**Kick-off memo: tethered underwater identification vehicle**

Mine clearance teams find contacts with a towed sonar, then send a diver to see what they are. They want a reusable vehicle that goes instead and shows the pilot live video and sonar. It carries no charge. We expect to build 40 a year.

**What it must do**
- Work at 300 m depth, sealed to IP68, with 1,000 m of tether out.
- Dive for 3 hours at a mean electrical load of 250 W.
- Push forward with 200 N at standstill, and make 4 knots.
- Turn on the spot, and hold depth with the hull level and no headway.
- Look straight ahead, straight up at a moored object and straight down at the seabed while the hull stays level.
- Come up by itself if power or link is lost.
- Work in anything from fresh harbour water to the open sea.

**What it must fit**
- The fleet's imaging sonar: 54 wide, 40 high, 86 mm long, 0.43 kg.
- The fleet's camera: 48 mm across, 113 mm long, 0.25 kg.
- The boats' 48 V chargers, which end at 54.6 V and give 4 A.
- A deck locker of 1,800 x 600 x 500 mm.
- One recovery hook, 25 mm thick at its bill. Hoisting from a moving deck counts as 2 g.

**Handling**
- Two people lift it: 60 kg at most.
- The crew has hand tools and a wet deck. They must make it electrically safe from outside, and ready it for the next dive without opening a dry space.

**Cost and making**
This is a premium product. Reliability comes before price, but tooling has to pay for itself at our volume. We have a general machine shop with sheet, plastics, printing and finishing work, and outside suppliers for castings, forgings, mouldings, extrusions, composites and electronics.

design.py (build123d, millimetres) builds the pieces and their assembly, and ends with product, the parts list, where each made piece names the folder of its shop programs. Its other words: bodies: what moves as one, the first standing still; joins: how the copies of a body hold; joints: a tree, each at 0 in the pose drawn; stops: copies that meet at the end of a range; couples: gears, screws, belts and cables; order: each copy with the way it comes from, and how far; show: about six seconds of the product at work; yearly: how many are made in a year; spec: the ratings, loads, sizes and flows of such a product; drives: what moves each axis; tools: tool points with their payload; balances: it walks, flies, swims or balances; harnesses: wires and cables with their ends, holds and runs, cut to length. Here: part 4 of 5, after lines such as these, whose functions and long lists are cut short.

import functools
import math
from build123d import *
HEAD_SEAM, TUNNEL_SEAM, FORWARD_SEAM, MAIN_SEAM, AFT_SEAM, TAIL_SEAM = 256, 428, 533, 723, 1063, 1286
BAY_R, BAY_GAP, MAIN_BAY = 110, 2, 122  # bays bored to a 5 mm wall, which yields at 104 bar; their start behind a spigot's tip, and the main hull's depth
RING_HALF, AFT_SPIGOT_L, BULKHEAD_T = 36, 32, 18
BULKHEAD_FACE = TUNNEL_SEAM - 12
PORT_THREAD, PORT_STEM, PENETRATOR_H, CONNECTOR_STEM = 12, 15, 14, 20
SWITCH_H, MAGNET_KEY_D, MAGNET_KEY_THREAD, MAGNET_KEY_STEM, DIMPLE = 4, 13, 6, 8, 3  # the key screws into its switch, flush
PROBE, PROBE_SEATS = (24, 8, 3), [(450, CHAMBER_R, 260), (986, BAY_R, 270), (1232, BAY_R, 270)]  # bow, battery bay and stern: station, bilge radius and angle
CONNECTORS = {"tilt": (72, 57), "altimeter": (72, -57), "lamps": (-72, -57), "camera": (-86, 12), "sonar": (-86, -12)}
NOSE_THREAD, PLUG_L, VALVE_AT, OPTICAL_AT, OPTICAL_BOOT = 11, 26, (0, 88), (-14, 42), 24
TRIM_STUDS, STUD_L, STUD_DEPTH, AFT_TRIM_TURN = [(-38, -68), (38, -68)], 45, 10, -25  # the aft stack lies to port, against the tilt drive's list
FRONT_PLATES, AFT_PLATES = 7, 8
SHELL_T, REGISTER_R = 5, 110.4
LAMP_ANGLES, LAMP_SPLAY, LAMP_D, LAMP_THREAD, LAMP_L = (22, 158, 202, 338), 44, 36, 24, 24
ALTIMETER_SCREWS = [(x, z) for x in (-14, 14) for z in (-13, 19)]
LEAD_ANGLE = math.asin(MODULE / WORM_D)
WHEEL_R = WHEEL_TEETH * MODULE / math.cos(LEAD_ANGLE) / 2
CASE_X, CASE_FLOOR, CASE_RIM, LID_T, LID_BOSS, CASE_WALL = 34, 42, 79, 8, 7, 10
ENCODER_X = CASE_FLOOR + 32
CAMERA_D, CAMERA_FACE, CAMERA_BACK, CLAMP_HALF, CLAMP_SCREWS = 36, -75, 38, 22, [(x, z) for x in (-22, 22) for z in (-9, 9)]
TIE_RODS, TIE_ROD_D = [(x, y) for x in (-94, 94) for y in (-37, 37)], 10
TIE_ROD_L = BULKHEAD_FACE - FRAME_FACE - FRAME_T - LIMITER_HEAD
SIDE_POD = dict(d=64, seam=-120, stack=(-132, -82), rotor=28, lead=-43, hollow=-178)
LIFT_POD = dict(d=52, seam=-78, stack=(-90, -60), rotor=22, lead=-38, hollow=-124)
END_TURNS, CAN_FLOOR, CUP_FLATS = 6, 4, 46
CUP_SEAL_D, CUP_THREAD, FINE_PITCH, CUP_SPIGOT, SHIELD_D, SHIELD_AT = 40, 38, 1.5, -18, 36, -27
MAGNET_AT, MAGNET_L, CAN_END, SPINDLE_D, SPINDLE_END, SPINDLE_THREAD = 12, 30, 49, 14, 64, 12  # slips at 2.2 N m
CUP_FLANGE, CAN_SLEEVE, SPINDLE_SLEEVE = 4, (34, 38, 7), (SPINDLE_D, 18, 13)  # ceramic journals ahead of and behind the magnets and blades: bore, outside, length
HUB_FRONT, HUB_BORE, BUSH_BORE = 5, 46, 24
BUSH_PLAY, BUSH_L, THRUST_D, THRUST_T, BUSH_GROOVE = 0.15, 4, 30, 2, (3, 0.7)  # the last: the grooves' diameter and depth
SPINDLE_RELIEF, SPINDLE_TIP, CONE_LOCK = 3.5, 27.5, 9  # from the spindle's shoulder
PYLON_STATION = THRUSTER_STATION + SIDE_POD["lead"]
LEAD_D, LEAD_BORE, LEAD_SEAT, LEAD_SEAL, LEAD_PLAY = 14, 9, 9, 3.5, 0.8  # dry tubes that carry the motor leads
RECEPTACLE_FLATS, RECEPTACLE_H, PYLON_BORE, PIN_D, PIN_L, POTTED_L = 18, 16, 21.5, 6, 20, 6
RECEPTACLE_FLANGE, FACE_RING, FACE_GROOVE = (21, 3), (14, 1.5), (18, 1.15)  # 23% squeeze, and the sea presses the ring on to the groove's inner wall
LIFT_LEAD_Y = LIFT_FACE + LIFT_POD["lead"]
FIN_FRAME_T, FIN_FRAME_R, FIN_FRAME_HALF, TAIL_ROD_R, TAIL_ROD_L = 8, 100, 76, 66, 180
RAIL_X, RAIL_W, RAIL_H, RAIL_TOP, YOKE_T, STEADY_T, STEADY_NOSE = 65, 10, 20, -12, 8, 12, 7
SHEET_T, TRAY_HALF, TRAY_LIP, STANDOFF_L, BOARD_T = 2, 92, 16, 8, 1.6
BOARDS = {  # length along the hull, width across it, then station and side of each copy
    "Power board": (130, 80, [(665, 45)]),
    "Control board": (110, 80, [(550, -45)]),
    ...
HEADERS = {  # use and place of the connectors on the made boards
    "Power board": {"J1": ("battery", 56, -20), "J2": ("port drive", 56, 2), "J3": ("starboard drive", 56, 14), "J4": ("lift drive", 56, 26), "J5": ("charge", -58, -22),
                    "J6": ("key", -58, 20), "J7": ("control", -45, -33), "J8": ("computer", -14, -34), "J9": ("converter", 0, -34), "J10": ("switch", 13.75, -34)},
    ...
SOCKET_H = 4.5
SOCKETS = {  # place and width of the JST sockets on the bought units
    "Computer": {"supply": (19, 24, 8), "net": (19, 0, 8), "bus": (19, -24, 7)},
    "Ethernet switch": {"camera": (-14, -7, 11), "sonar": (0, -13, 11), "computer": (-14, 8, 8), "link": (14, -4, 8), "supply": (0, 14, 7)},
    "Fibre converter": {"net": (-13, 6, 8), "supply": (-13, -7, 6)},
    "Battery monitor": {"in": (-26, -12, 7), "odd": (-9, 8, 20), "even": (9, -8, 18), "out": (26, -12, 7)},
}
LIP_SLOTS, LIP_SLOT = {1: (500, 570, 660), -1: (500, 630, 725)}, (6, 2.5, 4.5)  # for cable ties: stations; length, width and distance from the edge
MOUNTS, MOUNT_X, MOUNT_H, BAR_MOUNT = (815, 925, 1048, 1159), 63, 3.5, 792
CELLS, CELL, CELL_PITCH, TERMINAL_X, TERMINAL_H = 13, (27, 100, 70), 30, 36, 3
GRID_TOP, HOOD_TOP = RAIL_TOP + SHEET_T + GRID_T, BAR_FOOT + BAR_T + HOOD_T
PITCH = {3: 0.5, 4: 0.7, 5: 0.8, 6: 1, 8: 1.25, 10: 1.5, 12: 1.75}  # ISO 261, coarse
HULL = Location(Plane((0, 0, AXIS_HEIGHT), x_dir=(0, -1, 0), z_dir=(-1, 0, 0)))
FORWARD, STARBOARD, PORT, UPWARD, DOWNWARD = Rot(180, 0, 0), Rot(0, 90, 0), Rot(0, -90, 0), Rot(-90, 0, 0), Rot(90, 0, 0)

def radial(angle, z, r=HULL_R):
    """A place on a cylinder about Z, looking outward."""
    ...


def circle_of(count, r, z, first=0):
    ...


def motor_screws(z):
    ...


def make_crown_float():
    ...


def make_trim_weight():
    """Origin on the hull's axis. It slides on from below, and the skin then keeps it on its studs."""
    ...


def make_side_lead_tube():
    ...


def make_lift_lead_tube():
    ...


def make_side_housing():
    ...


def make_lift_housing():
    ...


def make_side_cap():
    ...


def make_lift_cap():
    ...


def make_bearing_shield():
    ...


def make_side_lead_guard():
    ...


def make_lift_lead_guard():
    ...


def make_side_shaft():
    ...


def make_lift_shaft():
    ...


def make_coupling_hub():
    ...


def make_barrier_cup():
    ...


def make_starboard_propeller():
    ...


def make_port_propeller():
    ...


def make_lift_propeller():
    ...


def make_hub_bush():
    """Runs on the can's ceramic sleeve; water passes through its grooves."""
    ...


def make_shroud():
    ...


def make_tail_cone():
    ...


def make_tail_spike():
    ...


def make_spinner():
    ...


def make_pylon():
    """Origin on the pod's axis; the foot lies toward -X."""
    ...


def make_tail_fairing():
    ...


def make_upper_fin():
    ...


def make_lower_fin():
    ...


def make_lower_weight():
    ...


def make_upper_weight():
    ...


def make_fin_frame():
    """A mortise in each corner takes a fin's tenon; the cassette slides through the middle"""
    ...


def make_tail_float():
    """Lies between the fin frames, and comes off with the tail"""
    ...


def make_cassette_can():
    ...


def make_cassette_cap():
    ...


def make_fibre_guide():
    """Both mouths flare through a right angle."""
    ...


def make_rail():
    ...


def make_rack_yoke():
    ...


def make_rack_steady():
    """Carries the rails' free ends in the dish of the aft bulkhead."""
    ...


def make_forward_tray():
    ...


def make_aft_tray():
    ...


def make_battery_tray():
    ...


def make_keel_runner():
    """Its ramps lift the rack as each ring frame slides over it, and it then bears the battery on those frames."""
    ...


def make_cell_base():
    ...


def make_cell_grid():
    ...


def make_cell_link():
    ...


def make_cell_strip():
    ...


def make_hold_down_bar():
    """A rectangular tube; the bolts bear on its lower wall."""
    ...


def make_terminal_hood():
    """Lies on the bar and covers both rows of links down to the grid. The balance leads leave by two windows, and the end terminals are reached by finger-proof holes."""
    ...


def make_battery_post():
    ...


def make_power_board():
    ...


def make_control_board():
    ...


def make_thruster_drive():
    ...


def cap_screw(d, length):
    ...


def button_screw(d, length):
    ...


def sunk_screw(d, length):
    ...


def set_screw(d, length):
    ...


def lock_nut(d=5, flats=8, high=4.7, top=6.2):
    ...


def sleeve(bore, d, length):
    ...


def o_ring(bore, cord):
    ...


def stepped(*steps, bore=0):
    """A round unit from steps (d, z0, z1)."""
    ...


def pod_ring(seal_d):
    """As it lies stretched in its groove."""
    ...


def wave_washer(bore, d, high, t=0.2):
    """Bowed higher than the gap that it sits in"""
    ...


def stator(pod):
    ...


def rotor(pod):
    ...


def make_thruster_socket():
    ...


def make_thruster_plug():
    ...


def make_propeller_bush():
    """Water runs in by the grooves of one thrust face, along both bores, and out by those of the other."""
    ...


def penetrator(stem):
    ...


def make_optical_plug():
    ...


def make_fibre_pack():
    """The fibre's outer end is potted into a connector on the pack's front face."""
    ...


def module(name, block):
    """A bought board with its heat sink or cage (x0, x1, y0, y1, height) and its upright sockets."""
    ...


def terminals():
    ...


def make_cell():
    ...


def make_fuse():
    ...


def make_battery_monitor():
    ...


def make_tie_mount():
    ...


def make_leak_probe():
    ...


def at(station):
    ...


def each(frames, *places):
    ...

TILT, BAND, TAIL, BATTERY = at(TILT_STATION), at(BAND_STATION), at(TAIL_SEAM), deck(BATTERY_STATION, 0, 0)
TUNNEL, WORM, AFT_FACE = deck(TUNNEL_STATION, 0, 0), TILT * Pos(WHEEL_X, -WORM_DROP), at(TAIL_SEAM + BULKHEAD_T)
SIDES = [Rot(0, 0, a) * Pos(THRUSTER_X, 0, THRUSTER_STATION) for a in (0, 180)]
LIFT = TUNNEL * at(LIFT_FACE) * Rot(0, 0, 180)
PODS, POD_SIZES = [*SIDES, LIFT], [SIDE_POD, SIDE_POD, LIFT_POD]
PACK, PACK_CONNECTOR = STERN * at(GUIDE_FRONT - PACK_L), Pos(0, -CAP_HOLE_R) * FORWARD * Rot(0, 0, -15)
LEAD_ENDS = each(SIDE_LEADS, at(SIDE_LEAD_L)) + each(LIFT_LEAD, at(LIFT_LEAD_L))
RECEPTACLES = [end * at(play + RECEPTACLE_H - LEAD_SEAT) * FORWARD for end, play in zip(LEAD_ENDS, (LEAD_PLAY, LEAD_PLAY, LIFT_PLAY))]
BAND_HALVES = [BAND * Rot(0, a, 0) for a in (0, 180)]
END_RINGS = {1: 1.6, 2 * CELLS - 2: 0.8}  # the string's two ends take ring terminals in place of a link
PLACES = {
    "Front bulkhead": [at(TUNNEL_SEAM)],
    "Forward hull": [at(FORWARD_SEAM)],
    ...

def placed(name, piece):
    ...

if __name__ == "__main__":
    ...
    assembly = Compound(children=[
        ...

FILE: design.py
        *placed("Crown float", make_crown_float()),  # Crown float
        *placed("Trim weight", make_trim_weight()),  # Trim weight
        *placed("Trim stud", stepped((6, -STUD_L, 0))),  # Trim stud
        *placed("Trim washer", sleeve(6.4, 18, 1.6)),  # Trim washer
        *placed("Trim nut", lock_nut(6, 10, 5.2, 7)),  # Trim nut
        *placed("Side housing", make_side_housing()),  # Side housing
        *placed("Side cap", make_side_cap()),  # Side cap
        *placed("Side cap O-ring", pod_ring(SIDE_POD["d"] - 4)),  # Side cap O-ring
        *placed("Side stator", stator(SIDE_POD)),  # Side stator
        *placed("Side rotor", rotor(SIDE_POD)),  # Side rotor
        *placed("Side shaft", make_side_shaft()),  # Side shaft
        *placed("Side lead guard", make_side_lead_guard()),  # Side lead guard
        *placed("Lift housing", make_lift_housing()),  # Lift housing
        *placed("Lift cap", make_lift_cap()),  # Lift cap
        *placed("Lift cap O-ring", pod_ring(LIFT_POD["d"] - 4)),  # Lift cap O-ring
        *placed("Lift stator", stator(LIFT_POD)),  # Lift stator
        *placed("Lift rotor", rotor(LIFT_POD)),  # Lift rotor
        *placed("Lift shaft", make_lift_shaft()),  # Lift shaft
        *placed("Lift lead guard", make_lift_lead_guard()),  # Lift lead guard
        *placed("Motor bearing inner", sleeve(8, 12.5, 7)),  # Motor bearing inner
        *placed("Motor bearing outer", sleeve(13, 22, 7)),  # Motor bearing outer
        *placed("Bearing shield", make_bearing_shield()),  # Bearing shield
        *placed("Coupling hub", make_coupling_hub()),  # Coupling hub
        *placed("Hub set screw", set_screw(4, 8)),  # Hub set screw
        *placed("Inner magnet ring", sleeve(20, 29, MAGNET_L)),  # Inner magnet ring
        *placed("Outer magnet ring", sleeve(33.2, HUB_BORE + 0.1, MAGNET_L + 2)),  # Outer magnet ring
        *placed("Barrier cup", make_barrier_cup()),  # Barrier cup
        *placed("Cup O-ring", pod_ring(CUP_SEAL_D)),  # Cup O-ring
        *placed("Thrust washer", sleeve(14.1, THRUST_D, 1)),  # Thrust washer
        *placed("Can sleeve", sleeve(*CAN_SLEEVE)),  # Can sleeve
        *placed("Spindle sleeve", sleeve(*SPINDLE_SLEEVE)),  # Spindle sleeve
        *placed("Propeller bush", make_propeller_bush()),  # Propeller bush
        *placed("Hub bush", make_hub_bush()),  # Hub bush
        *placed("Starboard propeller", make_starboard_propeller()),  # Starboard propeller
        *placed("Port propeller", make_port_propeller()),  # Port propeller
        *placed("Lift propeller", make_lift_propeller()),  # Lift propeller
        *placed("Spinner", make_spinner()),  # Spinner
        *placed("Shroud", make_shroud()),  # Shroud
        *placed("Shroud screw", cap_screw(4, 20)),  # Shroud screw
        *placed("Tail cone", make_tail_cone()),  # Tail cone
        *placed("Cone lock screw", set_screw(4, 8)),  # Cone lock screw
        *placed("Tail spike", make_tail_spike()),  # Tail spike
        *placed("Spike screw", button_screw(4, 14)),  # Spike screw
        *placed("Pylon", make_pylon()),  # Pylon
        *placed("Foot screw", cap_screw(6, 20)),  # Foot screw
        *placed("Wing screw", button_screw(5, 16)),  # Wing screw
        *placed("Side lead tube", make_side_lead_tube()),  # Side lead tube
        *placed("Lift lead tube", make_lift_lead_tube()),  # Lift lead tube
        *placed("Lead O-ring", o_ring(11.5, 1.5)),  # Lead O-ring
        *placed("Bond washer", wave_washer(10, LEAD_D, LEAD_PLAY + 0.2)),  # Bond washer
        *placed("Thruster plug", make_thruster_plug()),  # Thruster plug
        *placed("Thruster socket", make_thruster_socket()),  # Thruster socket
        *placed("Socket O-ring", o_ring(*FACE_RING)),  # Socket O-ring
        *placed("Tail fairing", make_tail_fairing()),  # Tail fairing
        *placed("Upper fin", make_upper_fin()),  # Upper fin
        *placed("Lower fin", make_lower_fin()),  # Lower fin
        *placed("Fin frame", make_fin_frame()),  # Fin frame
        *placed("Tail rod", stepped((5, -TAIL_ROD_L, 0))),  # Tail rod
        *placed("Tail rod washer", sleeve(5.3, 15, 1.2)),  # Tail rod washer
        *placed("Tail rod nut", lock_nut()),  # Tail rod nut
        *placed("Upper weight", make_upper_weight()),  # Upper weight
        *placed("Lower weight", make_lower_weight()),  # Lower weight
        *placed("Weight screw", cap_screw(6, 30)),  # Weight screw
        *placed("Tail float", make_tail_float()),  # Tail float
        *placed("Cassette can", make_cassette_can()),  # Cassette can
        *placed("Cassette cap", make_cassette_cap()),  # Cassette cap
        *placed("Can screw", sunk_screw(3, 12)),  # Can screw
        *placed("Fibre pack", make_fibre_pack()),  # Fibre pack
        *placed("Optical connector", penetrator(CONNECTOR_STEM)),  # Optical connector
        *placed("Optical plug", make_optical_plug()),  # Optical plug
        *placed("Fibre guide", make_fibre_guide()),  # Fibre guide
        *placed("Guide screw", sunk_screw(4, 10)),  # Guide screw
        *placed("Guide insert", stepped((5, -SHELL_T, 0), bore=4)),  # Guide insert
        *placed("Rail", make_rail()),  # Rail
        *placed("Rack yoke", make_rack_yoke()),  # Rack yoke
        *placed("Rail screw", sunk_screw(4, 16)),  # Rail screw
        *placed("Yoke screw", cap_screw(5, 16)),  # Yoke screw
        *placed("Rack steady", make_rack_steady()),  # Rack steady
        *placed("Steady screw", cap_screw(4, 20)),  # Steady screw
        *placed("Forward tray", make_forward_tray()),  # Forward tray
        *placed("Aft tray", make_aft_tray()),  # Aft tray
        *placed("Tray screw", button_screw(4, 10)),  # Tray screw
        *placed("Standoff", sleeve(3, 4.2, STANDOFF_L)),  # Standoff
        *placed("Board screw", cap_screw(3, 6)),  # Board screw
        *placed("Power board", make_power_board()),  # Power board
        *placed("Control board", make_control_board()),  # Control board
        *placed("Thruster drive", make_thruster_drive()),  # Thruster drive
        *placed("Computer", module("Computer", (-22, 10, -26, 26, 12))),  # Computer
        *placed("Ethernet switch", module("Ethernet switch", (-6, 6, -6, 6, 3))),  # Ethernet switch
        *placed("Fibre converter", module("Fibre converter", (-4, 26, -7, 7, 11))),  # Fibre converter
        *placed("Battery tray", make_battery_tray()),  # Battery tray
        *placed("Keel runner", make_keel_runner()),  # Keel runner
        *placed("Runner screw", sunk_screw(3, 12)),  # Runner screw
        *placed("Cell base", make_cell_base()),  # Cell base
        *placed("Cell grid", make_cell_grid()),  # Cell grid
        *placed("Cell", make_cell()),  # Cell
        *placed("Terminal screw", button_screw(4, 8)),  # Terminal screw
        *placed("Terminal washer", sleeve(4.3, 9, 1)),  # Terminal washer
        *placed("Cell link", make_cell_link()),  # Cell link
        *placed("Cell strip", make_cell_strip()),  # Cell strip
        *placed("Hold down bar", make_hold_down_bar()),  # Hold down bar
        *placed("Terminal hood", make_terminal_hood()),  # Terminal hood
        *placed("Battery post", make_battery_post()),  # Battery post
        *placed("Battery bolt", cap_screw(5, 90)),  # Battery bolt
        *placed("Battery screw", cap_screw(4, 16)),  # Battery screw
        *placed("Battery nut", lock_nut()),  # Battery nut
        *placed("Fuse", make_fuse()),  # Fuse
        *placed("Battery monitor", make_battery_monitor()),  # Battery monitor
        *placed("Tie mount", make_tie_mount()),  # Tie mount
        *placed("Leak probe", make_leak_probe()),  # Leak probe
        *placed("Bar screw", button_screw(4, 8)),  # Bar screw
    ])


# ---- Pieces
ALU, SHEET_ALU, STAINLESS, ACETAL = "aluminium 6061-T6", "aluminium 5052-H32", "stainless steel 316", "acetal (POM)"
GREEN, GREEN_PAINT, BLACK, ANODISED = "#7ee02a plastic", "#7ee02a paint", "black plastic", "black anodised"
SIDE_MOTOR = "frameless brushless motor 52 x 50, 48 V 400 W, with Hall sensors"
LIFT_MOTOR = "frameless brushless motor 40 x 30, 48 V 170 W, with Hall sensors"
GEARMOTOR = "DC gear motor 32 mm 5.8:1, 24 V 15 W, 0.25 N m at 480 rpm, 0.4 N m peak"
COUPLING = "magnet rings of a magnetic coupling 2.2 N m, encapsulated, the outer one with a knurled jacket"
LAMP = "sealed LED lamp 24 V 6 W"
CAMERA = "sealed colour camera with a dimmable LED ring, 24 V 9 W in all, Ethernet"


def thread(is_male, d, z0, z1, pitch=None, place=Pos()):
    return [{"male": is_male, "d": d, "pitch": pitch or PITCH[d], "from": (place * at(z0)).position, "to": (place * at(z1)).position}]


def male(d, length, pitch=None):
    return thread(True, d, 0, -length, pitch)


def female(d, places, depth, pitch=None):
    return [thread(False, d, 0, -depth, pitch, place)[0] for place in places]


def cup_thread(is_male):
    return thread(is_male, CUP_THREAD, CUP_SPIGOT, CUP_SPIGOT + 7, FINE_PITCH)


def cap_thread(is_male, pod):
    return thread(is_male, pod["d"] - 6, CUP_SPIGOT, CUP_SPIGOT + 7, FINE_PITCH, at(pod["seam"]))


def housing_threads(pod):
    return cap_thread(True, pod) + cup_thread(False)


def spindle_thread(is_male):
    return thread(is_male, SPINDLE_THREAD, SPINDLE_END + SPINDLE_RELIEF * is_male, SPINDLE_END + SPINDLE_TIP)


def nose_thread(is_male):
    return thread(is_male, NOSE_THREAD, 8, PENETRATOR_H, 1)


def a4(name):
    return {"bought": name, "material": STAINLESS, "finish": "stainless steel"}


def nitrile(name):
    return {"bought": name, "material": "rubber NBR"}


def unit(name, material, finish, grams, threads=()):
    return {"bought": name, "material": material, "finish": finish, "grams": grams, "threads": threads}


MADE = {
    "Front bulkhead": dict(material=ALU, finish=GREEN_PAINT, threads=female(6, [Pos(x, y, BULKHEAD_FACE - TUNNEL_SEAM) * FORWARD for x, y in TIE_RODS], 12)),
    "Forward hull": dict(material=ALU, finish=GREEN_PAINT),
    "Joint ring": dict(material=ALU, finish=ANODISED),
    "Main hull": dict(material=ALU, finish=GREEN_PAINT),
    "Aft hull": dict(material=ALU, finish=GREEN_PAINT),
    "Aft bulkhead": dict(material=ALU, finish=GREEN_PAINT),
    "Joint link": dict(material=STAINLESS, finish="stainless steel"),
    "Band": dict(material=STAINLESS, finish="stainless steel"),
    "Band liner": dict(material="rubber EPDM", finish="black rubber"),
    "Band block": dict(material="ASA", finish=BLACK),
    "Bail": dict(material=STAINLESS, finish="stainless steel"),
    "Bail lug": dict(material=STAINLESS, finish="stainless steel"),
    "Bail rest": dict(material=ACETAL, finish="white plastic"),
    "Head shell": dict(material="HDPE", finish=GREEN),
    "Window": dict(material="acrylic", finish="clear"),
    "Window bracket": dict(material="ASA", finish=GREEN),
    "Altimeter saddle": dict(material="ASA", finish=BLACK),
    "Altimeter backing": dict(material="ASA", finish=BLACK),
    "Head frame": dict(material="HDPE", finish="white plastic"),
    "Nose float": dict(material="foam", finish="#e8842c plastic"),  # closed-cell PVC subsea foam of 300 kg/m3, rated for 450 m
    "Tilt case": dict(material=ALU, finish=ANODISED),
    "Tilt lid": dict(material=ALU, finish=ANODISED),
    "Worm carrier": dict(material=ALU, finish="aluminium"),
    "Worm": dict(material="stainless steel 303", finish="steel"),
    "Worm wheel": dict(material="phosphor bronze", finish="bronze"),
    "Tilt shaft": dict(material=STAINLESS, finish="stainless steel"),
    "Idle trunnion": dict(material=STAINLESS, finish="stainless steel"),
    "Trunnion post": dict(material=ALU, finish=ANODISED),
    "Cradle": dict(material=SHEET_ALU, finish="aluminium"),
    "Camera clamp": dict(material="ASA", finish="grey plastic"),
    "Upper cover": dict(material="ABS", finish=GREEN_PAINT),
    "Lower cover": dict(material="ABS", finish=GREEN_PAINT),
    "Seam strap": dict(material=SHEET_ALU, finish=GREEN_PAINT),
    "Tunnel spider": dict(material="ASA", finish=BLACK),
    "Tunnel mouth": dict(material="ASA", finish=BLACK),
    "Tie rod": dict(material=ALU, finish="aluminium", threads=thread(True, 6, TIE_ROD_L + 2, TIE_ROD_L + 11)),
    "Tunnel float": dict(material="foam", finish="#e8842c plastic"),  # closed-cell PVC subsea foam of 300 kg/m3, rated for 450 m
    "Crown float": dict(material="foam", finish="#e8842c plastic"),  # closed-cell PVC subsea foam of 300 kg/m3, rated for 450 m
    "Trim weight": dict(material=STAINLESS, finish="stainless steel"),
    "Side housing": dict(material=ALU, finish=ANODISED, threads=housing_threads(SIDE_POD)),
    "Side cap": dict(material=ALU, finish=ANODISED, threads=cap_thread(False, SIDE_POD)),
    "Side shaft": dict(material="stainless steel 303", finish="steel"),
    "Side lead guard": dict(material=ALU, finish=ANODISED),
    "Lift housing": dict(material=ALU, finish=ANODISED, threads=housing_threads(LIFT_POD)),
    "Lift cap": dict(material=ALU, finish=ANODISED, threads=cap_thread(False, LIFT_POD)),
    "Lift shaft": dict(material="stainless steel 303", finish="steel"),
    "Lift lead guard": dict(material=ALU, finish=ANODISED),
    "Bearing shield": dict(material=ALU, finish="aluminium"),
    "Coupling hub": dict(material="free-cutting steel 11SMnPb30", finish="nickel"),
    "Barrier cup": dict(material="titanium grade 2", finish="titanium", threads=cup_thread(True) + spindle_thread(True)),
    "Hub bush": dict(material=ACETAL, finish=BLACK),
    "Starboard propeller": dict(material=ACETAL, finish=BLACK),
    "Port propeller": dict(material=ACETAL, finish=BLACK),
    "Lift propeller": dict(material=ACETAL, finish=BLACK),
    "Spinner": dict(material=ACETAL, finish=BLACK, threads=spindle_thread(False)),
    "Shroud": dict(material="ASA", finish=BLACK),
    "Tail cone": dict(material=ACETAL, finish=BLACK, threads=spindle_thread(False)),
    "Tail spike": dict(material=ALU, finish=ANODISED),
    "Pylon": dict(material=ALU, finish=ANODISED),
    "Side lead tube": dict(material=STAINLESS, finish="stainless steel"),
    "Lift lead tube": dict(material=STAINLESS, finish="stainless steel"),
    "Tail fairing": dict(material="HDPE", finish=GREEN),
    "Upper fin": dict(material="ABS", finish=GREEN_PAINT),
    "Lower fin": dict(material="ABS", finish=GREEN_PAINT),
    "Fin frame": dict(material=ACETAL, finish="white plastic"),
    "Upper weight": dict(material=STAINLESS, finish="stainless steel"),
    "Lower weight": dict(material=STAINLESS, finish="stainless steel"),
    "Tail float": dict(material="foam", finish="#e8842c plastic"),  # syntactic foam of 400 kg/m3
    "Cassette can": dict(material="ABS", finish="grey plastic"),
    "Cassette cap": dict(material="ABS", finish="grey plastic"),
    "Fibre guide": dict(material=ACETAL, finish=BLACK),
    "Rail": dict(material=ALU, finish="aluminium"),
    "Rack yoke": dict(material=ALU, finish="aluminium"),
    "Rack steady": dict(material=ACETAL, finish="white plastic"),
    "Forward tray": dict(material=SHEET_ALU, finish="aluminium"),
    "Aft tray": dict(material=SHEET_ALU, finish="aluminium"),
    "Power board": dict(material="FR4", finish="green plastic"),
    "Control board": dict(material="FR4", finish="green plastic"),
    "Thruster drive": dict(material="FR4", finish="green plastic"),
    "Battery tray": dict(material=SHEET_ALU, finish="aluminium"),
    "Keel runner": dict(material=ACETAL, finish="white plastic"),
    "Cell base": dict(material="PC V0", finish=BLACK),
    "Cell grid": dict(material="PC V0", finish=BLACK),
    "Cell link": dict(material="copper", finish="nickel"),
    "Cell strip": dict(material="foam", finish="black rubber"),  # EPDM sponge, 35 kPa at 30%
    "Hold down bar": dict(material=ALU, finish=ANODISED),
    "Terminal hood": dict(material="PC V0", finish="clear"),
    "Battery post": dict(material=ALU, finish="aluminium"),
}

BOUGHT = {
    "Hull O-ring": nitrile("ORING 208x3.5"),  # drawn as it lies, stretched 1%
    "Hull screw": a4("ISO10642 M5x12"),
    "Link screw": a4("ISO7380 M4x10"),
    "Tail screw": a4("ISO10642 M4x12"),
    "Toe screw": a4("ISO10642 M3x10"),
    "Key switch": unit("magnetic key switch 48 V 1 A, M12, with face O-ring and a blind M6 seat for its key", STAINLESS, "#8fa9b5 paint", 28,
                       male(PORT_THREAD, PORT_STEM) + female(MAGNET_KEY_THREAD, [at(SWITCH_H - DIMPLE)], MAGNET_KEY_STEM + 2)),
    "Magnet key": unit("screw-in magnetic key M6 for the key switch, with nylon locking patch", STAINLESS, "#35505c paint", 4, male(MAGNET_KEY_THREAD, MAGNET_KEY_STEM)),
    "Beacon": unit("acoustic positioning beacon 12 V 1 W, M12, with face O-ring", ACETAL, BLACK, 170, male(PORT_THREAD, PORT_STEM)),
    "Charge socket": unit("charge socket 60 V 5 A with pressure cap, M12, with face O-ring", STAINLESS, "stainless steel", 35, male(PORT_THREAD, PORT_STEM)),
    "Depth sensor": unit("depth and temperature sensor 50 bar I2C, M12, with face O-ring", STAINLESS, "dark grey paint", 50, male(PORT_THREAD, PORT_STEM)),
    "Vacuum plug": unit("vacuum test plug, M12, with face O-ring", STAINLESS, "dark grey paint", 55, male(PORT_THREAD, PORT_STEM)),
    "Relief valve": unit("pressure relief valve 0.7 bar, M10, with face O-ring", STAINLESS, "stainless steel", 22, male(10, BULKHEAD_T)),
    "Bulkhead connector": unit("miniature underwater bulkhead connector 70 bar, 6-way, with leads, M10, with face O-ring", STAINLESS, "stainless steel", 24, male(10, CONNECTOR_STEM) + nose_thread(True)),
    "Wet plug": unit("potted underwater plug 70 bar, 6-way, with locking sleeve", ACETAL, BLACK, 8, nose_thread(False)),
    "Anode": unit("zinc anode 24 x 12", "zinc", "zinc", 36),
    "Anode screw": a4("ISO4762 M5x20"),
    "Band washer": unit("large washer ISO 7093 6.4 x 18 x 1.6", STAINLESS, "stainless steel", 3),
    "Band screw": a4("ISO7380 M6x12"),
    "Bail bolt": a4("ISO7380 M5x25"),
    "Bail nut": a4("ISO7040 M5"),
    "Rest screw": a4("ISO4762 M3x10"),
    "Head screw": a4("ISO10642 M5x16"),
    "Window screw": a4("ISO7380 M4x10"),
    "Bracket screw": a4("ISO10642 M4x12"),
    "Bracket insert": a4("INSERT M4x8"),
    "Lamp": unit(LAMP, ALU, "brass", 32, male(LAMP_THREAD, LAMP_L, 1.5)),
    "Lamp lens": unit(LAMP, "glass", "#fff4c8 plastic", 2),
    "Lamp nut": unit("knurled ring nut M24x1.5", "PA6", BLACK, 2, female(LAMP_THREAD, [at(5)], 5, 1.5)),
    "Altimeter": unit("sealed altimeter transducer 12 V 2 W RS-485", ACETAL, "#2c4f9e plastic", 380, female(4, [Pos(x, 0, z) * UPWARD for x, z in ALTIMETER_SCREWS], 12)),
    "Altimeter screw": a4("ISO4762 M4x30"),
    "Head insert": a4("INSERT M5x10"),
    "Rod limiter": unit("knurled headed compression limiter M6, 9 x 28", STAINLESS, "stainless steel", 8.7),
    "Arm limiter": unit("knurled compression limiter M4, 6 x 19", STAINLESS, "stainless steel", 2.2),
    "Liner limiter": unit("knurled compression limiter M4, 6 x 28", STAINLESS, "stainless steel", 3.2),
    "Float insert": a4("INSERT M4x8"),
    "Float washer": unit("large washer ISO 7093 4.3 x 12 x 1", STAINLESS, "stainless steel", 0.8),
    "Float screw": a4("ISO7380 M4x40"),
    "Lid seal": unit("O-ring 123 x 2, laid in the groove of the lid", "rubber NBR", "black rubber", 1.5),
    "Lid screw": a4("ISO4762 M3x12"),
    "Arm washer": a4("ISO7089 M4"),
    "Arm screw": a4("ISO4762 M4x25"),
    "Tilt gland": unit("potted cable penetrator, M10, with face O-ring", STAINLESS, "stainless steel", 16, male(10, CASE_WALL)),
    "Carrier screw": a4("ISO4762 M3x10"),
    "Worm set screw": a4("ISO4026 M3x4"),
    "Worm bearing inner": {"bought": "BEARING 6800"},
    "Worm bearing outer": {"bought": "BEARING 6800"},
    "Tilt motor": unit(GEARMOTOR, "steel C45", "steel", 230, female(3, each(motor_screws(0), FORWARD), 8)),
    "Tilt motor shaft": unit(GEARMOTOR, "steel C45", "steel", 5),
    "Tilt motor screw": a4("ISO4762 M3x14"),
    "Wheel key": unit("parallel key DIN 6885 A 3 x 3 x 12", STAINLESS, "stainless steel", 0.8),
    "Wheel circlip": {**unit("circlip DIN 471 10 x 1", "spring steel", "steel", 0.4), "flexible": True},
    "Shaft O-ring": nitrile("ORING 14x1.8"),  # 80 Shore
    "Shaft washer": unit("polymer thrust washer 14 x 26 x 1", ACETAL, "#d9cf9a plastic", 0.5),
    "Trunnion bush": unit("polymer flanged bush 14 x 16 x 8", ACETAL, "#d9cf9a plastic", 1),
    "Idle bush": unit("polymer flanged bush 25 x 28 x 8", ACETAL, "#d9cf9a plastic", 2),
    "Trunnion screw": a4("ISO4762 M3x6"),
    "Encoder": unit("absolute magnetic encoder module 12 bit 3.3 V", "FR4", "green plastic", 4),
    "Encoder magnet": {"bought": "MAGNET 6x3"},
    "Encoder post": unit("hexagon spacer M3 x 32, male and female", "brass C360", "brass", 6, male(3, 4) + female(3, [at(ENCODER_X - CASE_FLOOR)], 7)),
    "Encoder screw": a4("ISO4762 M3x6"),
    "Trunnion grommet": unit("split rubber bush 20 x 18 for two cables", "rubber NBR", "black rubber", 6.4),
    "Frame grommet": unit("split rubber bush 20 x 8 for two cables", "rubber NBR", "black rubber", 2.8),
    "Stop pin": unit("half-length grooved pin ISO 8745 8 x 20", STAINLESS, "stainless steel", 8),
    "Stop pad": unit("rubber sleeve 12 x 10 for an 8 mm pin", "rubber NBR", "black rubber", 0.8),
    "Cheek screw": a4("ISO10642 M3x8"),
    "Clamp screw": a4("ISO4762 M4x55"),
    "Camera": unit(CAMERA, ALU, ANODISED, 245),
    "Camera port": unit(CAMERA, "glass", "#16283c plastic", 4),
    "Camera light": unit(CAMERA, "glass", "#fff4c8 plastic", 3),
    "Sonar": unit("sealed imaging sonar 720 kHz 24 V 12 W Ethernet", ALU, "#2c4f9e plastic", 430, female(4, [Pos(x, 0, z) * UPWARD for x, z in CLAMP_SCREWS], 11)),
    "Strap screw": a4("ISO10642 M3x6"),
    "Rim screw": a4("ISO10642 M3x8"),
    "Liner insert": a4("INSERT M4x8"),
    "Liner washer": a4("ISO7089 M4"),
    "Liner screw": a4("ISO4762 M4x35"),
    "Collar screw": a4("ISO7380 M4x10"),
    "Frame washer": unit("washer NF E 25-514 6.4 x 14 x 1.2", STAINLESS, "stainless steel", 1.1),
    "Frame screw": a4("ISO4762 M6x40"),
    "Trim stud": a4("ROD M6x45"),
    "Trim washer": unit("large washer ISO 7093 6.4 x 18 x 1.6", STAINLESS, "stainless steel", 3),
    "Trim nut": a4("ISO7040 M6"),
    "Side cap O-ring": nitrile("ORING 56x2"),
    "Side stator": unit(SIDE_MOTOR, "electrical steel M270-35A", "copper", 520),
    "Side rotor": unit(SIDE_MOTOR, "steel C45", "steel", 200),
    "Lift cap O-ring": nitrile("ORING 44x2"),
    "Lift stator": unit(LIFT_MOTOR, "electrical steel M270-35A", "copper", 190),
    "Lift rotor": unit(LIFT_MOTOR, "steel C45", "steel", 68),
    "Motor bearing inner": {"bought": "BEARING 608"},
    "Motor bearing outer": {"bought": "BEARING 608"},
    "Hub set screw": a4("ISO4026 M4x8"),
    "Inner magnet ring": unit(COUPLING, "steel C45", "nickel", 78),
    "Outer magnet ring": unit(COUPLING, STAINLESS, "stainless steel", 185),
    "Cup O-ring": nitrile("ORING 36x2"),
    "Thrust washer": unit("ceramic thrust washer 14 x 30 x 1", "ceramic", "white plastic", 2),
    "Can sleeve": unit("ground ceramic shaft sleeve 34 x 38 x 7", "ceramic", "white plastic", 9),
    "Spindle sleeve": unit("ground ceramic shaft sleeve 14 x 18 x 13", "ceramic", "white plastic", 8),
    "Propeller bush": unit("water-lubricated pump bush 18 x 24 x 6, flange 30, resin-impregnated carbon, bore and thrust face grooved", "carbon graphite", "dark grey plastic", 3),
    "Shroud screw": a4("ISO4762 M4x20"),
    "Cone lock screw": unit("nylon-tipped set screw M4x8", STAINLESS, "stainless steel", 0.5, male(4, 8)),
    "Spike screw": a4("ISO7380 M4x14"),
    "Foot screw": a4("ISO4762 M6x20"),
    "Wing screw": a4("ISO7380 M5x16"),
    "Lead O-ring": nitrile("ORING 11.5x1.5"),
    "Bond washer": {**unit("wave spring washer 10 x 13.6 x 0.2", STAINLESS, "stainless steel", 0.1), "flexible": True},
    "Thruster plug": unit("rotatable plug insert with 8 ring contacts, 3 of 10 A, for potting", "PEEK", "#b9a27a plastic", 4),
    "Thruster socket": unit("hermetic bulkhead socket with 8 ring contacts, 3 of 10 A, 70 bar open face, with leads, M12", STAINLESS, "stainless steel", 32, male(PORT_THREAD, PORT_STEM)),
    "Socket O-ring": nitrile("ORING 14x1.5"),
    "Tail rod": a4("ROD M5x180"),
    "Tail rod washer": unit("large washer ISO 7093 5.3 x 15 x 1.2", STAINLESS, "stainless steel", 1.5),
    "Tail rod nut": a4("ISO7040 M5"),
    "Weight screw": a4("ISO4762 M6x30"),
    "Can screw": a4("ISO10642 M3x12"),
    "Fibre pack": unit("coreless inside-payout pack of 1020 m aramid optical microcable 0.9 mm, with binder, back twist and an underwater connector", "PA6", "#e6d27a plastic", 790,
                       thread(True, NOSE_THREAD, 8, PENETRATOR_H, 1, PACK_CONNECTOR)),
    "Optical connector": unit("underwater optical bulkhead connector 70 bar with an LC socket inside, M10, with face O-ring", STAINLESS, "stainless steel", 24, male(10, CONNECTOR_STEM) + nose_thread(True)),
    "Optical plug": unit("right-angle underwater optical plug 70 bar, with locking sleeve", ACETAL, BLACK, 10, nose_thread(False)),
    "Guide screw": a4("ISO10642 M4x10"),
    "Guide insert": a4("INSERT M4x5"),
    "Rail screw": a4("ISO10642 M4x16"),
    "Yoke screw": a4("ISO4762 M5x16"),
    "Steady screw": a4("ISO4762 M4x20"),
    "Tray screw": a4("ISO7380 M4x10"),
    "Standoff": {"bought": "STANDOFF M3x8"},
    "Board screw": a4("ISO4762 M3x6"),
    "Computer": unit("single-board computer 5 V 8 W with heat sink", "FR4", "#1f5c46 plastic", 90),
    "Ethernet switch": unit("Ethernet switch module 24 V 1 W, 4 ports, each power feed limited to 0.7 A", "FR4", "#1f3f7a plastic", 18),
    "Fibre converter": unit("single-fibre media converter 1310/1550 nm 5 V 1.5 W", "FR4", "#1f3f7a plastic", 28),
    "Runner screw": a4("ISO10642 M3x12"),
    "Cell": unit("prismatic lithium-ion cell 3.7 V 20 Ah 27 x 100 x 70", "aluminium 3003-H14", "#2f6fc0 plastic", 430, female(4, terminals(), 8)),
    "Terminal screw": a4("ISO7380 M4x8"),
    "Terminal washer": unit("conical spring washer DIN 6796 4.3 x 9 x 1, drawn as tightened", STAINLESS, "stainless steel", 0.4),
    "Battery bolt": a4("ISO4762 M5x90"),
    "Battery screw": a4("ISO4762 M4x16"),
    "Battery nut": a4("ISO7040 M5"),
    "Fuse": unit("slow bolt-down fuse 20 A 80 V in its holder", "PA6-GF30", "red plastic", 35),
    "Battery monitor": unit("battery monitor BMS 13S 40 A with protection, balancing and thermistor", ALU, "aluminium", 110),
    "Tie mount": unit("adhesive cable tie mount 12.5 x 12.5", "PA6", "white plastic", 0.4),
    "Leak probe": unit("adhesive leak probe with sponge tip", "FR4", "#d8c9a0 plastic", 2),
    "Bar screw": a4("ISO7380 M4x8"),
}


# ---- Order of assembly
FORE, AFT, ABOVE, BELOW, OUTBOARD, INBOARD = (0, 0, -1), (0, 0, 1), (0, 1, 0), (0, -1, 0), (1, 0, 0), (-1, 0, 0)


def point(place, *offset):
    """A point of a frame, in the product's coordinates."""
    return [round(v, 3) for v in (HULL * place * Pos(*offset)).position]


def way(place, direction=AFT):
    return [round(v, 5) for v in (HULL * place * Pos(*direction)).position - (HULL * place).position]


def copies(*names):
    return [f"{name}-{k + 1}" for name in names for k in range(len(PLACES[name]))]


def batch(k, count):
    """The numbers of the copies that go with the k-th of several like assemblies."""
    return range((k - 1) * count + 1, k * count + 1)


def put(name, travel=30, side=AFT, numbers=None):
    """A step for each copy; side is in the copy's own frame, where a screw's head looks along Z."""
    return [{"put": [f"{name}-{k}"], "from": way(PLACES[name][k - 1], side), "travel": travel} for k in numbers or range(1, len(PLACES[name]) + 1)]


def group(name, first, steps, frame, side, travel):
    """Builds a sub-assembly aside on its first copy, and fits it."""
    return [{"group": name, "steps": [{"put": first if isinstance(first, list) else [first]}, *steps]}, {"put": [f"@{name}"], "from": way(frame, side), "travel": travel}]


def together(names, k, side, travel):
    return [{"put": [f"{name}-{k}" for name in names], "from": way(PLACES[names[0]][k - 1], side), "travel": travel}]


def stretched(name, numbers):
    """O-rings stay whole, and are stretched or folded into their grooves"""
    return [{"put": [f"{name}-{k}"], "in_place": "opened"} for k in numbers]


def pod_steps(k, size, n):
    """The stator goes in first, and its leads are drawn out through the side while the housing is empty."""
    frame, bearing = PODS[k - 1], ("Motor bearing inner", "Motor bearing outer")
    return [*put(f"{size} stator", 80, FORE, [n]), *put(f"{size} lead guard", 90, AFT, [n]),
            *group(f"rotor {k}", f"{size} shaft-{n}", [*put(f"{size} rotor", 90, FORE, [n]), *together(bearing, 2 * k - 1, FORE, 20)], frame, FORE, 160),
            *group(f"shield {k}", f"Bearing shield-{k}", together(bearing, 2 * k, FORE, 15), frame, AFT, 50), *stretched(f"{size} cap O-ring", [n]), *put(f"{size} cap", 40, FORE, [n]),
            *put("Coupling hub", 40, AFT, [k]), *put("Hub set screw", 15, AFT, [k]), *put("Inner magnet ring", 40, AFT, [k]),
            *group(f"cup {k}", f"Barrier cup-{k}", [*stretched("Cup O-ring", [k]), *put("Can sleeve", 100, AFT, [k])], frame, AFT, 70)]


def propeller_steps(k, name):
    hub = [*put("Propeller bush", 60, AFT, batch(k, 2)), *put("Outer magnet ring", 50, FORE, [k]), *put("Hub bush", 15, FORE, [k])]
    return [*put("Thrust washer", 60, AFT, [2 * k - 1]), *put("Spindle sleeve", 60, AFT, [k]), *group(name.lower(), f"{name}-1", hub, PODS[k - 1], AFT, 100), *put("Thrust washer", 40, AFT, [2 * k])]


def lead_steps(k, size, n):
    """The leads are drawn out of the tube and soldered to the plug, which is then pushed in and potted."""
    return [*group(f"lead tube {k}", f"{size} lead tube-{n}", stretched("Lead O-ring", batch(k, 2)), LEAD_ENDS[k - 1], AFT, 60), *put("Thruster plug", 15, AFT, [k])]


def socket_steps(k):
    return group(f"socket {k}", f"Thruster socket-{k}", put("Socket O-ring", 20, FORE, [k]), RECEPTACLES[k - 1], AFT, 30)


def side_thruster_steps(k, name):
    frame = SIDES[k - 1]
    pod = [*pod_steps(k, "Side", k), *put("Shroud", 100, AFT, [k]), *put("Shroud screw", 90, AFT, batch(k, 4)), *propeller_steps(k, name),
           *put("Tail cone", 40, AFT, [k]), *put("Cone lock screw", 15, AFT, [k]), *put("Tail spike", 30, AFT, [k]), *put("Spike screw", 30, AFT, [k]), *lead_steps(k, "Side", k)]
    return [*socket_steps(k), *put("Bond washer", 20, FORE, [k]), *put("Pylon", 30, OUTBOARD, [k]), *put("Foot screw", 70, AFT, batch(k, 4)),
            *group(f"thruster {k}", f"Side housing-{k}", pod, frame, OUTBOARD, 90), *put("Wing screw", 20, AFT, batch(k, 4))]


def sealed(name, rings, travel, steps=()):
    return group(name.lower(), f"{name}-1", [*stretched("Hull O-ring", rings), *steps], Pos(), AFT, travel)


def boards(names):
    return [{"put": [board], "path": [way(Pos(), (0, 30, 0)), way(Pos(), (0, 0, 70))]} for board in names]


def probe(k):
    return [{"put": [f"Leak probe-{k}"], "path": [way(Pos(), (0, 30, 0)), way(Pos(), (0, 0, 110))]}]


def anodes(*numbers):
    return put("Anode", 20, AFT, numbers) + put("Anode screw", 30, AFT, numbers)


def trim(k, plates):
    return [*put("Trim stud", 20, AFT, batch(k, 2)), *put("Trim weight", 50, BELOW)[plates], *put("Trim washer", 20, AFT, batch(k, 2)), *put("Trim nut", 20, AFT, batch(k, 2))]

def terminal_steps(ends):
    numbers = [k + 1 for k in range(2 * CELLS) if (k in END_RINGS) == ends]
    return put("Terminal washer", 30, AFT, numbers) + put("Terminal screw", 35, AFT, numbers)


AFT_BOARDS = copies("Thruster drive")[1:]
# The bar is bolted down before any link makes the string live; the hood is on before any other screw is driven, and the string's ends are closed last.
BATTERY_STEPS = [*put("Battery nut"), *put("Keel runner", 20, BELOW), *put("Runner screw", 80), *put("Cell base", 80), *put("Cell grid"), *put("Cell", 90), *put("Battery post", 80),
                 *group("bar", "Hold down bar-1", put("Cell strip", 10, FORE), Pos(), ABOVE, 30), *put("Battery bolt", 120),
                 *put("Cell link"), *terminal_steps(ends=False), *put("Terminal hood", 40), *put("Fuse"), *put("Battery monitor"), *put("Tie mount"), *put("Bar screw"), *terminal_steps(ends=True)]
BAND_STEPS = [*put("Band liner", 130, OUTBOARD), *[step for k, half in enumerate(BAND_HALVES, 1) for step in group(f"band {k}", f"Band-{k}", put("Bail lug", 30, ABOVE, [k]), half, OUTBOARD, 130)],
              *put("Band block", 30, OUTBOARD), *put("Band washer"), *put("Band screw"),
              *group("bail", "Bail-1", [*put("Bail rest", 20, FORE), *put("Rest screw")], Pos(), ABOVE, 30), *put("Bail bolt"), *put("Bail nut")]
AFT_STEPS = [*put("Relief valve"), *put("Optical connector"), *anodes(1, 2), *trim(2, slice(FRONT_PLATES, None))]
CASSETTE_STEPS = [*put("Cassette cap", 20, FORE), *put("Fibre pack", 165), *put("Fibre guide"), *put("Can screw", 20), *put("Optical plug", 20, AFT, [2])]
REAR_FRAME = [*put("Tail rod", 190, FORE), *put("Tail rod washer", 20, AFT, batch(1, 4)), *put("Tail rod nut", 20, AFT, batch(1, 4))]
FRAME_BACK = {name: way(Pos(), (0, 0, FIN_FRAME_T + 0.5)) for name in ["Fin frame-1", *(step["put"][0] for step in REAR_FRAME)]}  # while the tongues go in
TAIL_STEPS = [*put("Guide insert", 15), *group("rear frame", "Fin frame-1", REAR_FRAME, Pos(), FORE, 240), *put("Tail float", 220, FORE),
              *[{**step, "aside": FRAME_BACK} for step in put("Upper fin", 50, OUTBOARD) + put("Lower fin", 50, OUTBOARD)],
              *put("Fin frame", 70, FORE, [2]), *put("Tail rod washer", 60, AFT, batch(2, 4)), *put("Tail rod nut", 60, AFT, batch(2, 4)),
              *put("Upper weight", 30, OUTBOARD), *put("Lower weight", 30, OUTBOARD), *put("Weight screw", 45)]
WORM_STEPS = [*group("worm", "Worm-1", [*together(("Worm bearing inner", "Worm bearing outer"), 1, FORE, 15), *together(("Worm bearing inner", "Worm bearing outer"), 2, AFT, 15)], WORM, AFT, 70),
              *together(("Tilt motor", "Tilt motor shaft"), 1, AFT, 30), *put("Tilt motor screw", 16), *put("Worm set screw", 15)]
SHAFT_STEPS = [*put("Shaft washer", 40), *put("Encoder magnet"), *put("Wheel key", 10)]
TILT_STEPS = [*stretched("Shaft O-ring", (1, 2)), *put("Trunnion bush", 40), *put("Tilt gland"), *group("worm drive", "Worm carrier-1", WORM_STEPS, TILT, OUTBOARD, 50), *put("Carrier screw", 50),
              {**put("Worm wheel")[0], "lead": 2 * math.pi * WHEEL_R / math.tan(LEAD_ANGLE), "at": point(TILT)},
              *group("tilt shaft", "Tilt shaft-1", SHAFT_STEPS, TILT, INBOARD, 50), *put("Wheel circlip", 15),
              *put("Encoder post", 50), *put("Encoder", 20, OUTBOARD), *put("Encoder screw"), *put("Lid seal", 10, OUTBOARD), *put("Tilt lid", 20, OUTBOARD), *put("Lid screw"), *anodes(4),
              *put("Cradle", 20, INBOARD), *put("Cheek screw", 12), *put("Idle trunnion"), *put("Trunnion screw", 20),
              *group("post", "Trunnion post-1", [*put("Idle bush", 20), *put("Stop pin", 30, FORE), *put("Stop pad"), *anodes(5)], TILT, INBOARD, 30)]
TUNNEL_STEPS = [*put("Tunnel mouth", 20), *put("Liner insert", 15), *group("lift pod", "Lift housing-1", pod_steps(3, "Lift", 1), LIFT, FORE, 220), *put("Collar screw", 50),
                *put("Bond washer", 60, AFT, [4]), *lead_steps(3, "Lift", 1), *propeller_steps(3, "Lift propeller"), *put("Spinner", 40), *put("Cone lock screw", 15, AFT, [3])]
HEAD_STEPS = [*put("Head insert", 15), *put("Float insert", 15), *put("Rod limiter", 35), *put("Arm limiter", 25, FORE), *put("Liner limiter", 35),
              *group("tilt drive", "Tilt case-1", TILT_STEPS, TILT, FORE, 30), *put("Arm washer"), *put("Arm screw", 40),
              *group("tunnel", "Tunnel spider-1", TUNNEL_STEPS, Pos(), AFT, 30), *put("Liner washer"), *put("Liner screw", 40),
              {"put": ["Nose float-1"], "path": [way(Pos(), (0, 0, -8)), way(Pos(), (0, 180, 0))]}, *put("Float washer", 5), *put("Float screw", 42),
              *put("Sonar", 50, BELOW), *put("Camera clamp", 60, ABOVE), *together(("Camera", "Camera port", "Camera light"), 1, FORE, 70), *put("Clamp screw", 70),
              *put("Trunnion grommet", 25), *put("Frame grommet", 15)]
NOSE_STEPS = [*[step for k in range(1, 5) for step in together(("Lamp", "Lamp lens"), k, AFT, 35)], *put("Lamp nut"), *put("Altimeter saddle", 20, BELOW),
              *group("backing", "Altimeter backing-1", put("Bracket insert", 15, AFT, [4]), Pos(), ABOVE, 20), *put("Altimeter", 30, BELOW), *put("Altimeter screw", 35),
              *group("bracket", "Window bracket-1", put("Bracket insert", 15, AFT, (1, 2, 3)), Pos(), BELOW, 20), *put("Bracket screw"), *put("Window", 210, FORE), *put("Window screw")]
ORDER = [
    {"put": ["Front bulkhead-1"]}, *put("Bulkhead connector"), *put("Key switch"), *put("Beacon"), *put("Charge socket"), *put("Depth sensor"), *socket_steps(3), *probe(1),
    *group("rack", "Rack yoke-1", [*put("Rail"), *put("Rail screw")], Pos(), AFT, 120), *put("Yoke screw", 120),
    *group("forward tray", "Forward tray-1", put("Standoff", 15, FORE, range(1, 25)), Pos(), ABOVE, 20), *put("Tray screw", 15, AFT, range(1, 7)),
    *boards(name for name in copies(*BOARDS) if name not in AFT_BOARDS), *put("Board screw", 40, AFT, range(1, 25)),
    *group("battery", "Battery tray-1", BATTERY_STEPS, Pos(), ABOVE, 110), *put("Battery screw"),
    *group("aft tray", "Aft tray-1", put("Standoff", 15, FORE, range(25, 33)), Pos(), ABOVE, 30), *put("Tray screw", 15, AFT, range(7, 11)),
    *boards(AFT_BOARDS), *put("Board screw", 40, AFT, range(25, 33)), *put("Rack steady"), *put("Steady screw"),
    *anodes(3), *trim(1, slice(FRONT_PLATES)), *put("Crown float", 20, FORE), *put("Tie rod", 20, FORE), *put("Tunnel float", 170, FORE), *put("Bond washer", 20, FORE, [3]),
    *group("head", "Head frame-1", HEAD_STEPS, Pos(), FORE, 180), *put("Frame washer", 3), *put("Frame screw", 50), *put("Wet plug", 10, AFT, (1, 4, 5)),
    *sealed("Forward hull", (1, 2), 810), *put("Hull screw", 20, AFT, range(1, 7)), *sealed("Joint ring", (3, 4, 5, 6), 600),
    *group("main hull", "Main hull-1", probe(2), Pos(), AFT, 570), *put("Joint link", 10), *put("Link screw", 20), *BAND_STEPS,
    *sealed("Aft hull", (7, 8), 280, put("Vacuum plug") + probe(3)), *put("Hull screw", 20, AFT, (7, 8)),
    *side_thruster_steps(1, "Starboard propeller"), *side_thruster_steps(2, "Port propeller"),
    *sealed("Aft bulkhead", (9, 10), 45, AFT_STEPS), *put("Tail screw", 20, AFT, range(1, 9)),
    *group("nose", "Head shell-1", NOSE_STEPS, Pos(), FORE, 240), *put("Head screw", 25), *put("Wet plug", 10, AFT, (2, 3)),
    *group("lower cover", "Lower cover-1", [*put("Seam strap", 20, INBOARD), *put("Strap screw", 15, AFT, range(1, 7))], Pos(), BELOW, 170), *put("Rim screw", 15, AFT, (5, 6)),
    *put("Upper cover", 130, ABOVE), *put("Strap screw", 15, AFT, range(7, 11)), *put("Rim screw", 15, AFT, range(1, 5)),
    *put("Optical plug", 20, AFT, [1]), *group("tail", "Tail fairing-1", TAIL_STEPS, Pos(), AFT, 60), *put("Tail screw", 20, AFT, range(9, 17)), *put("Toe screw", 20),
    *group("cassette", "Cassette can-1", CASSETTE_STEPS, Pos(), AFT, 225), *put("Guide screw", 20), *put("Magnet key", 15),
]

# 48 V: 13 cells, 962 Wh, through the slow 20 A fuse and the battery monitor to the power board (Battery leads); 18 A at full speed, 22 A for seconds with full lift.
# 48 V switched, 20 A: precharge, contactor and a fuse each to the three drives (Aft power, Forward power); each drive takes its motor's phases and Hall sensors through a thruster socket.
# 24 V, 3 A: control board (2.5 A fuse), with the tilt motor limited to 1.1 A and the lamps fused at 1.5 A; Ethernet switch (1.25 A fuse), which feeds the camera, its LED ring and the sonar (Camera tail, Sonar tail).
# 12 V, 0.3 A, from the control board: altimeter and beacon. 5 V, 2 A: computer and fibre converter, a fuse each. 3.3 V: depth sensor, three leak probes in parallel, encoder. Wet cores have resettable fuses.
# Stop: unscrewing the magnetic key drops every rail and the DC contactor; when the link is lost the drives stop, and 0.5 s later the watchdog opens contactor and precharge.
# The motor bus is then dead, so a drive that still answers on the CAN bus shows a welded contact.
CORE_COLOURS = ("white", "brown", "green", "yellow", "grey", "pink")  # DIN 47100
LINK_NETS, BUS_NETS, LAMP_NETS, PROBE_NETS = "TX+ TX- RX+ RX-", "CANH CANL GND", "LAMP_FEED LAMPS", "PROBE GND"
TILT_NETS, ALTIMETER_NETS = "TILT_A TILT_B ENCODER ANGLE GND", "ALTIMETER GND RS485_A RS485_B"
PROBE_CABLE, LOOM_Y = ("2x0.09", 2.2), GRID_TOP + MOUNT_H


def spot(x, y, station):
    return point(Pos(), x, y, station)


def header(board, ref, k=1, **more):
    return {"board": f"{board}-{k}", "ref": ref, "keyed": f"marker sleeve: {HEADERS[board][ref][0]}", **more}


def threaded(board, ref, k=1, **more):
    """A plug whose housing goes on once its wires are through the hull."""
    return header(board, ref, k, fitted_in_place=True, **more)


def end(name, offset, out, by="lead", k=1, **more):
    """An end on a bought unit, in that copy's own frame."""
    return {"on": f"{name}-{k}", "by": by, "at": point(PLACES[name][k - 1], *offset), "out": way(PLACES[name][k - 1], out), **more}


def socket(name, use, plug, top=BOARD_T, **more):
    return end(name, (*SOCKETS[name][use][:2], top + SOCKET_H), AFT, f"JST {plug}", row=way(PLACES[name][0], ABOVE), keyed=f"marker sleeve: {use}", **more)


def dry_side(use):
    return end("Bulkhead connector", (0, 0, -CONNECTOR_STEM), FORE, k=list(CONNECTORS).index(use) + 1)


def wet_side(use, by="mould", **more):
    k = list(CONNECTORS).index(use) + 1
    return end("Wet plug", (0, 0, PENETRATOR_H + PLUG_L), AFT, by, k, after=f"Wet plug-{k}", keyed=f"marker sleeve: {use}", **more)


def port_lead(name, k=1):
    return end(name, (0, 0, -PORT_STEM), FORE, k=k)


def hold(x, y, station, along=AFT, **how):
    return {"at": spot(x, y, station), "along": way(Pos(), along), **how}


def lip_ties(side, numbers, inboard=0.0, rise=0.0):
    return {f"lip{k}": hold(side * (TRAY_HALF - SHEET_T / 2 - inboard), RAIL_TOP + TRAY_LIP + 2.5 + rise, LIP_SLOTS[side][k - 1], tie="Forward tray-1") for k in numbers}


def mount_ties(side, rise, outboard=0.0):
    first = 1 + len(MOUNTS) * (side > 0)
    return {f"mount{k + 1}": hold(side * (MOUNT_X + outboard), LOOM_Y + rise, z, tie=f"Tie mount-{first + k}") for k, z in enumerate(MOUNTS)}


def cable(kind, d, start, finish, nets, amps=0.1):
    cores = [[net, str(pin), str(pin), colour, amps] for pin, (net, colour) in enumerate(zip(nets.split(), CORE_COLOURS), 1) if net != "-"]
    return {"kind": kind, "d": d, "from": start, "to": finish, "cores": cores}


def link(name, after, a, via, b, kind, d, nets, amps=0.1, **holds):
    """One cable between two units."""
    return {"name": name, "after": after, "ends": {"a": a, "b": b}, "holds": holds, "runs": [["a", *via, "b"]], "cables": [cable(kind, d, "a", "b", nets, amps)]}


def feed(net, outlet, drive, size, amps):
    return [[f"{net}>+48V", f"{outlet}.2", f"{drive}.2", f"{size} red silicone", amps], ["GND", f"{outlet}.1", f"{drive}.1", f"{size} black silicone", amps]]


def motor_wires(size, amps):
    """Net, wire and amps of the three phases and the five Hall wires."""
    return [*[(net, f"{size} {colour} PTFE", amps) for net, colour in zip("UVW", ("yellow", "green", "blue"))],
            *[(net, f"AWG28 {colour} PTFE", 0.02) for net, colour in zip(("+3V3", "HALL_U", "HALL_V", "HALL_W", "GND"), CORE_COLOURS)]]


def pod_leads(name, k, stator, via, wires):
    """Threaded as the stator goes in, with the slack to reach out of the lead tube."""
    cups = {str(pin): point(LEAD_ENDS[k - 1] * cup) for pin, cup in enumerate(circle_of(len(wires), 2.8, -POTTED_L), 1)}
    return {"name": f"{name} motor", "after": stator["on"], "runs": [{"via": ["motor", *via, "plug"], "dressed": True}],
            "ends": {"motor": stator, "plug": end("Thruster plug", (0, 0, -POTTED_L), FORE, "solder", k, pins=cups, after=f"Thruster plug-{k}")},
            "wires": [[net, f"motor.{pin}", f"plug.{pin}", wire, amps] for pin, (net, wire, amps) in enumerate(wires, 1)]}


def socket_tail(name, k, after, trunk, fork, phases, halls, drive, wires):
    """The Hall plug passes the socket's hole; the phases' screw plug goes on afterwards, in the open."""
    pins = [f"{use}.{pin + 1}" for use, count in (("phases", 3), ("halls", 5)) for pin in range(count)]
    return {"name": f"{name} tail", "after": after, "holds": {"fork": fork},
            "ends": {"socket": port_lead("Thruster socket", k), "phases": threaded("Thruster drive", "J2", drive), "halls": header("Thruster drive", "J3", drive)},
            "runs": [{"via": ["socket", *trunk, "fork"], "dressed": True}, ["fork", *phases, "phases"], {"via": ["fork", *halls, "halls"], "cover": "twisted"}],
            "wires": [[net, f"socket.{pin}", to, wire, amps] for pin, (to, (net, wire, amps)) in enumerate(zip(pins, wires), 1)]}


def side_motor_leads(name, k, side, halls):
    """The tail's service loop lets both plugs come 70 mm out of the hull's mouth."""
    stator, wires = end("Side stator", (-16.5, 0, SIDE_POD["stack"][1] + END_TURNS), (0.6, 0, 0.8), k=k), motor_wires("AWG18", 8.3)
    loop = [spot(side * x, y, z) for x, y, z in ((78, 2, PYLON_STATION), (74, 30, 1110), (60, 52, 1086), (40, 50, 1102), (44, 40, 1136))]
    return [pod_leads(name, k, stator, [90, *[point(SIDES[k - 1], *p) for p in ((-11, 0, -68), (-6, 9.5, -56), (-11, 0, SIDE_POD["lead"]))]], wires),
            socket_tail(name, k, f"@socket {k}", [180, *loop], hold(side * 48, 34, 1168), [48, spot(side * 45, 34, 1194)], halls, k + 1, wires)]


def lift_motor_leads():
    stator, wires = end("Lift stator", (-12.8, 0, LIFT_POD["stack"][1] + END_TURNS), AFT), motor_wires("AWG22", 3.6)
    return [pod_leads("Lift", 3, stator, [84, point(LIFT, -8.5, 7, -45), point(LIFT, -11, 0, LIFT_POD["lead"])], wires),
            socket_tail("Lift", 3, BENCH, [78, spot(0, LIFT_LEAD_Y, 444), spot(18, 16, 464)], hold(28, 32, 478, (0.5, 0.3, 0.8)), [45, spot(42, 34, 496)], [45, spot(24, 22, 498)], 1, wires)]


def probe_end(k):
    return end("Leak probe", (0, PROBE[1] / 2, 2), (0, 1, 0.1), k=k)


def probe_plug(k, out, mates, after):
    return {"by": "JST SM 2", "at": spot(*PROBE_PLUGS[k]), "out": way(Pos(), out), "mates": mates, "after": after}


def probe_lead(name, k, section, via, plug):
    """Taped up the port wall of its hull section, and plugged to the rack's loom once that section is on."""
    seats = {"low": radial(245, PROBE_SEATS[k - 1][0], BAY_R - 1.3), "high": radial(195, PROBE_SEATS[k - 1][0], BAY_R - 1.3)}
    tapes = {tape: {"by": "tape", "on": section, "at": point(seat), "along": way(seat, BELOW)} for tape, seat in seats.items()}
    return link(name, f"Leak probe-{k}", probe_end(k), [44, "low", 95, "high", *via], plug, *PROBE_CABLE, PROBE_NETS, **tapes)


def cell_ring(k, pole, out, lift=0.0):
    return end("Cell", (terminals()[pole] * at(lift)).position, out, "ring M4", k, row=way(BATTERY), after=HOODED)
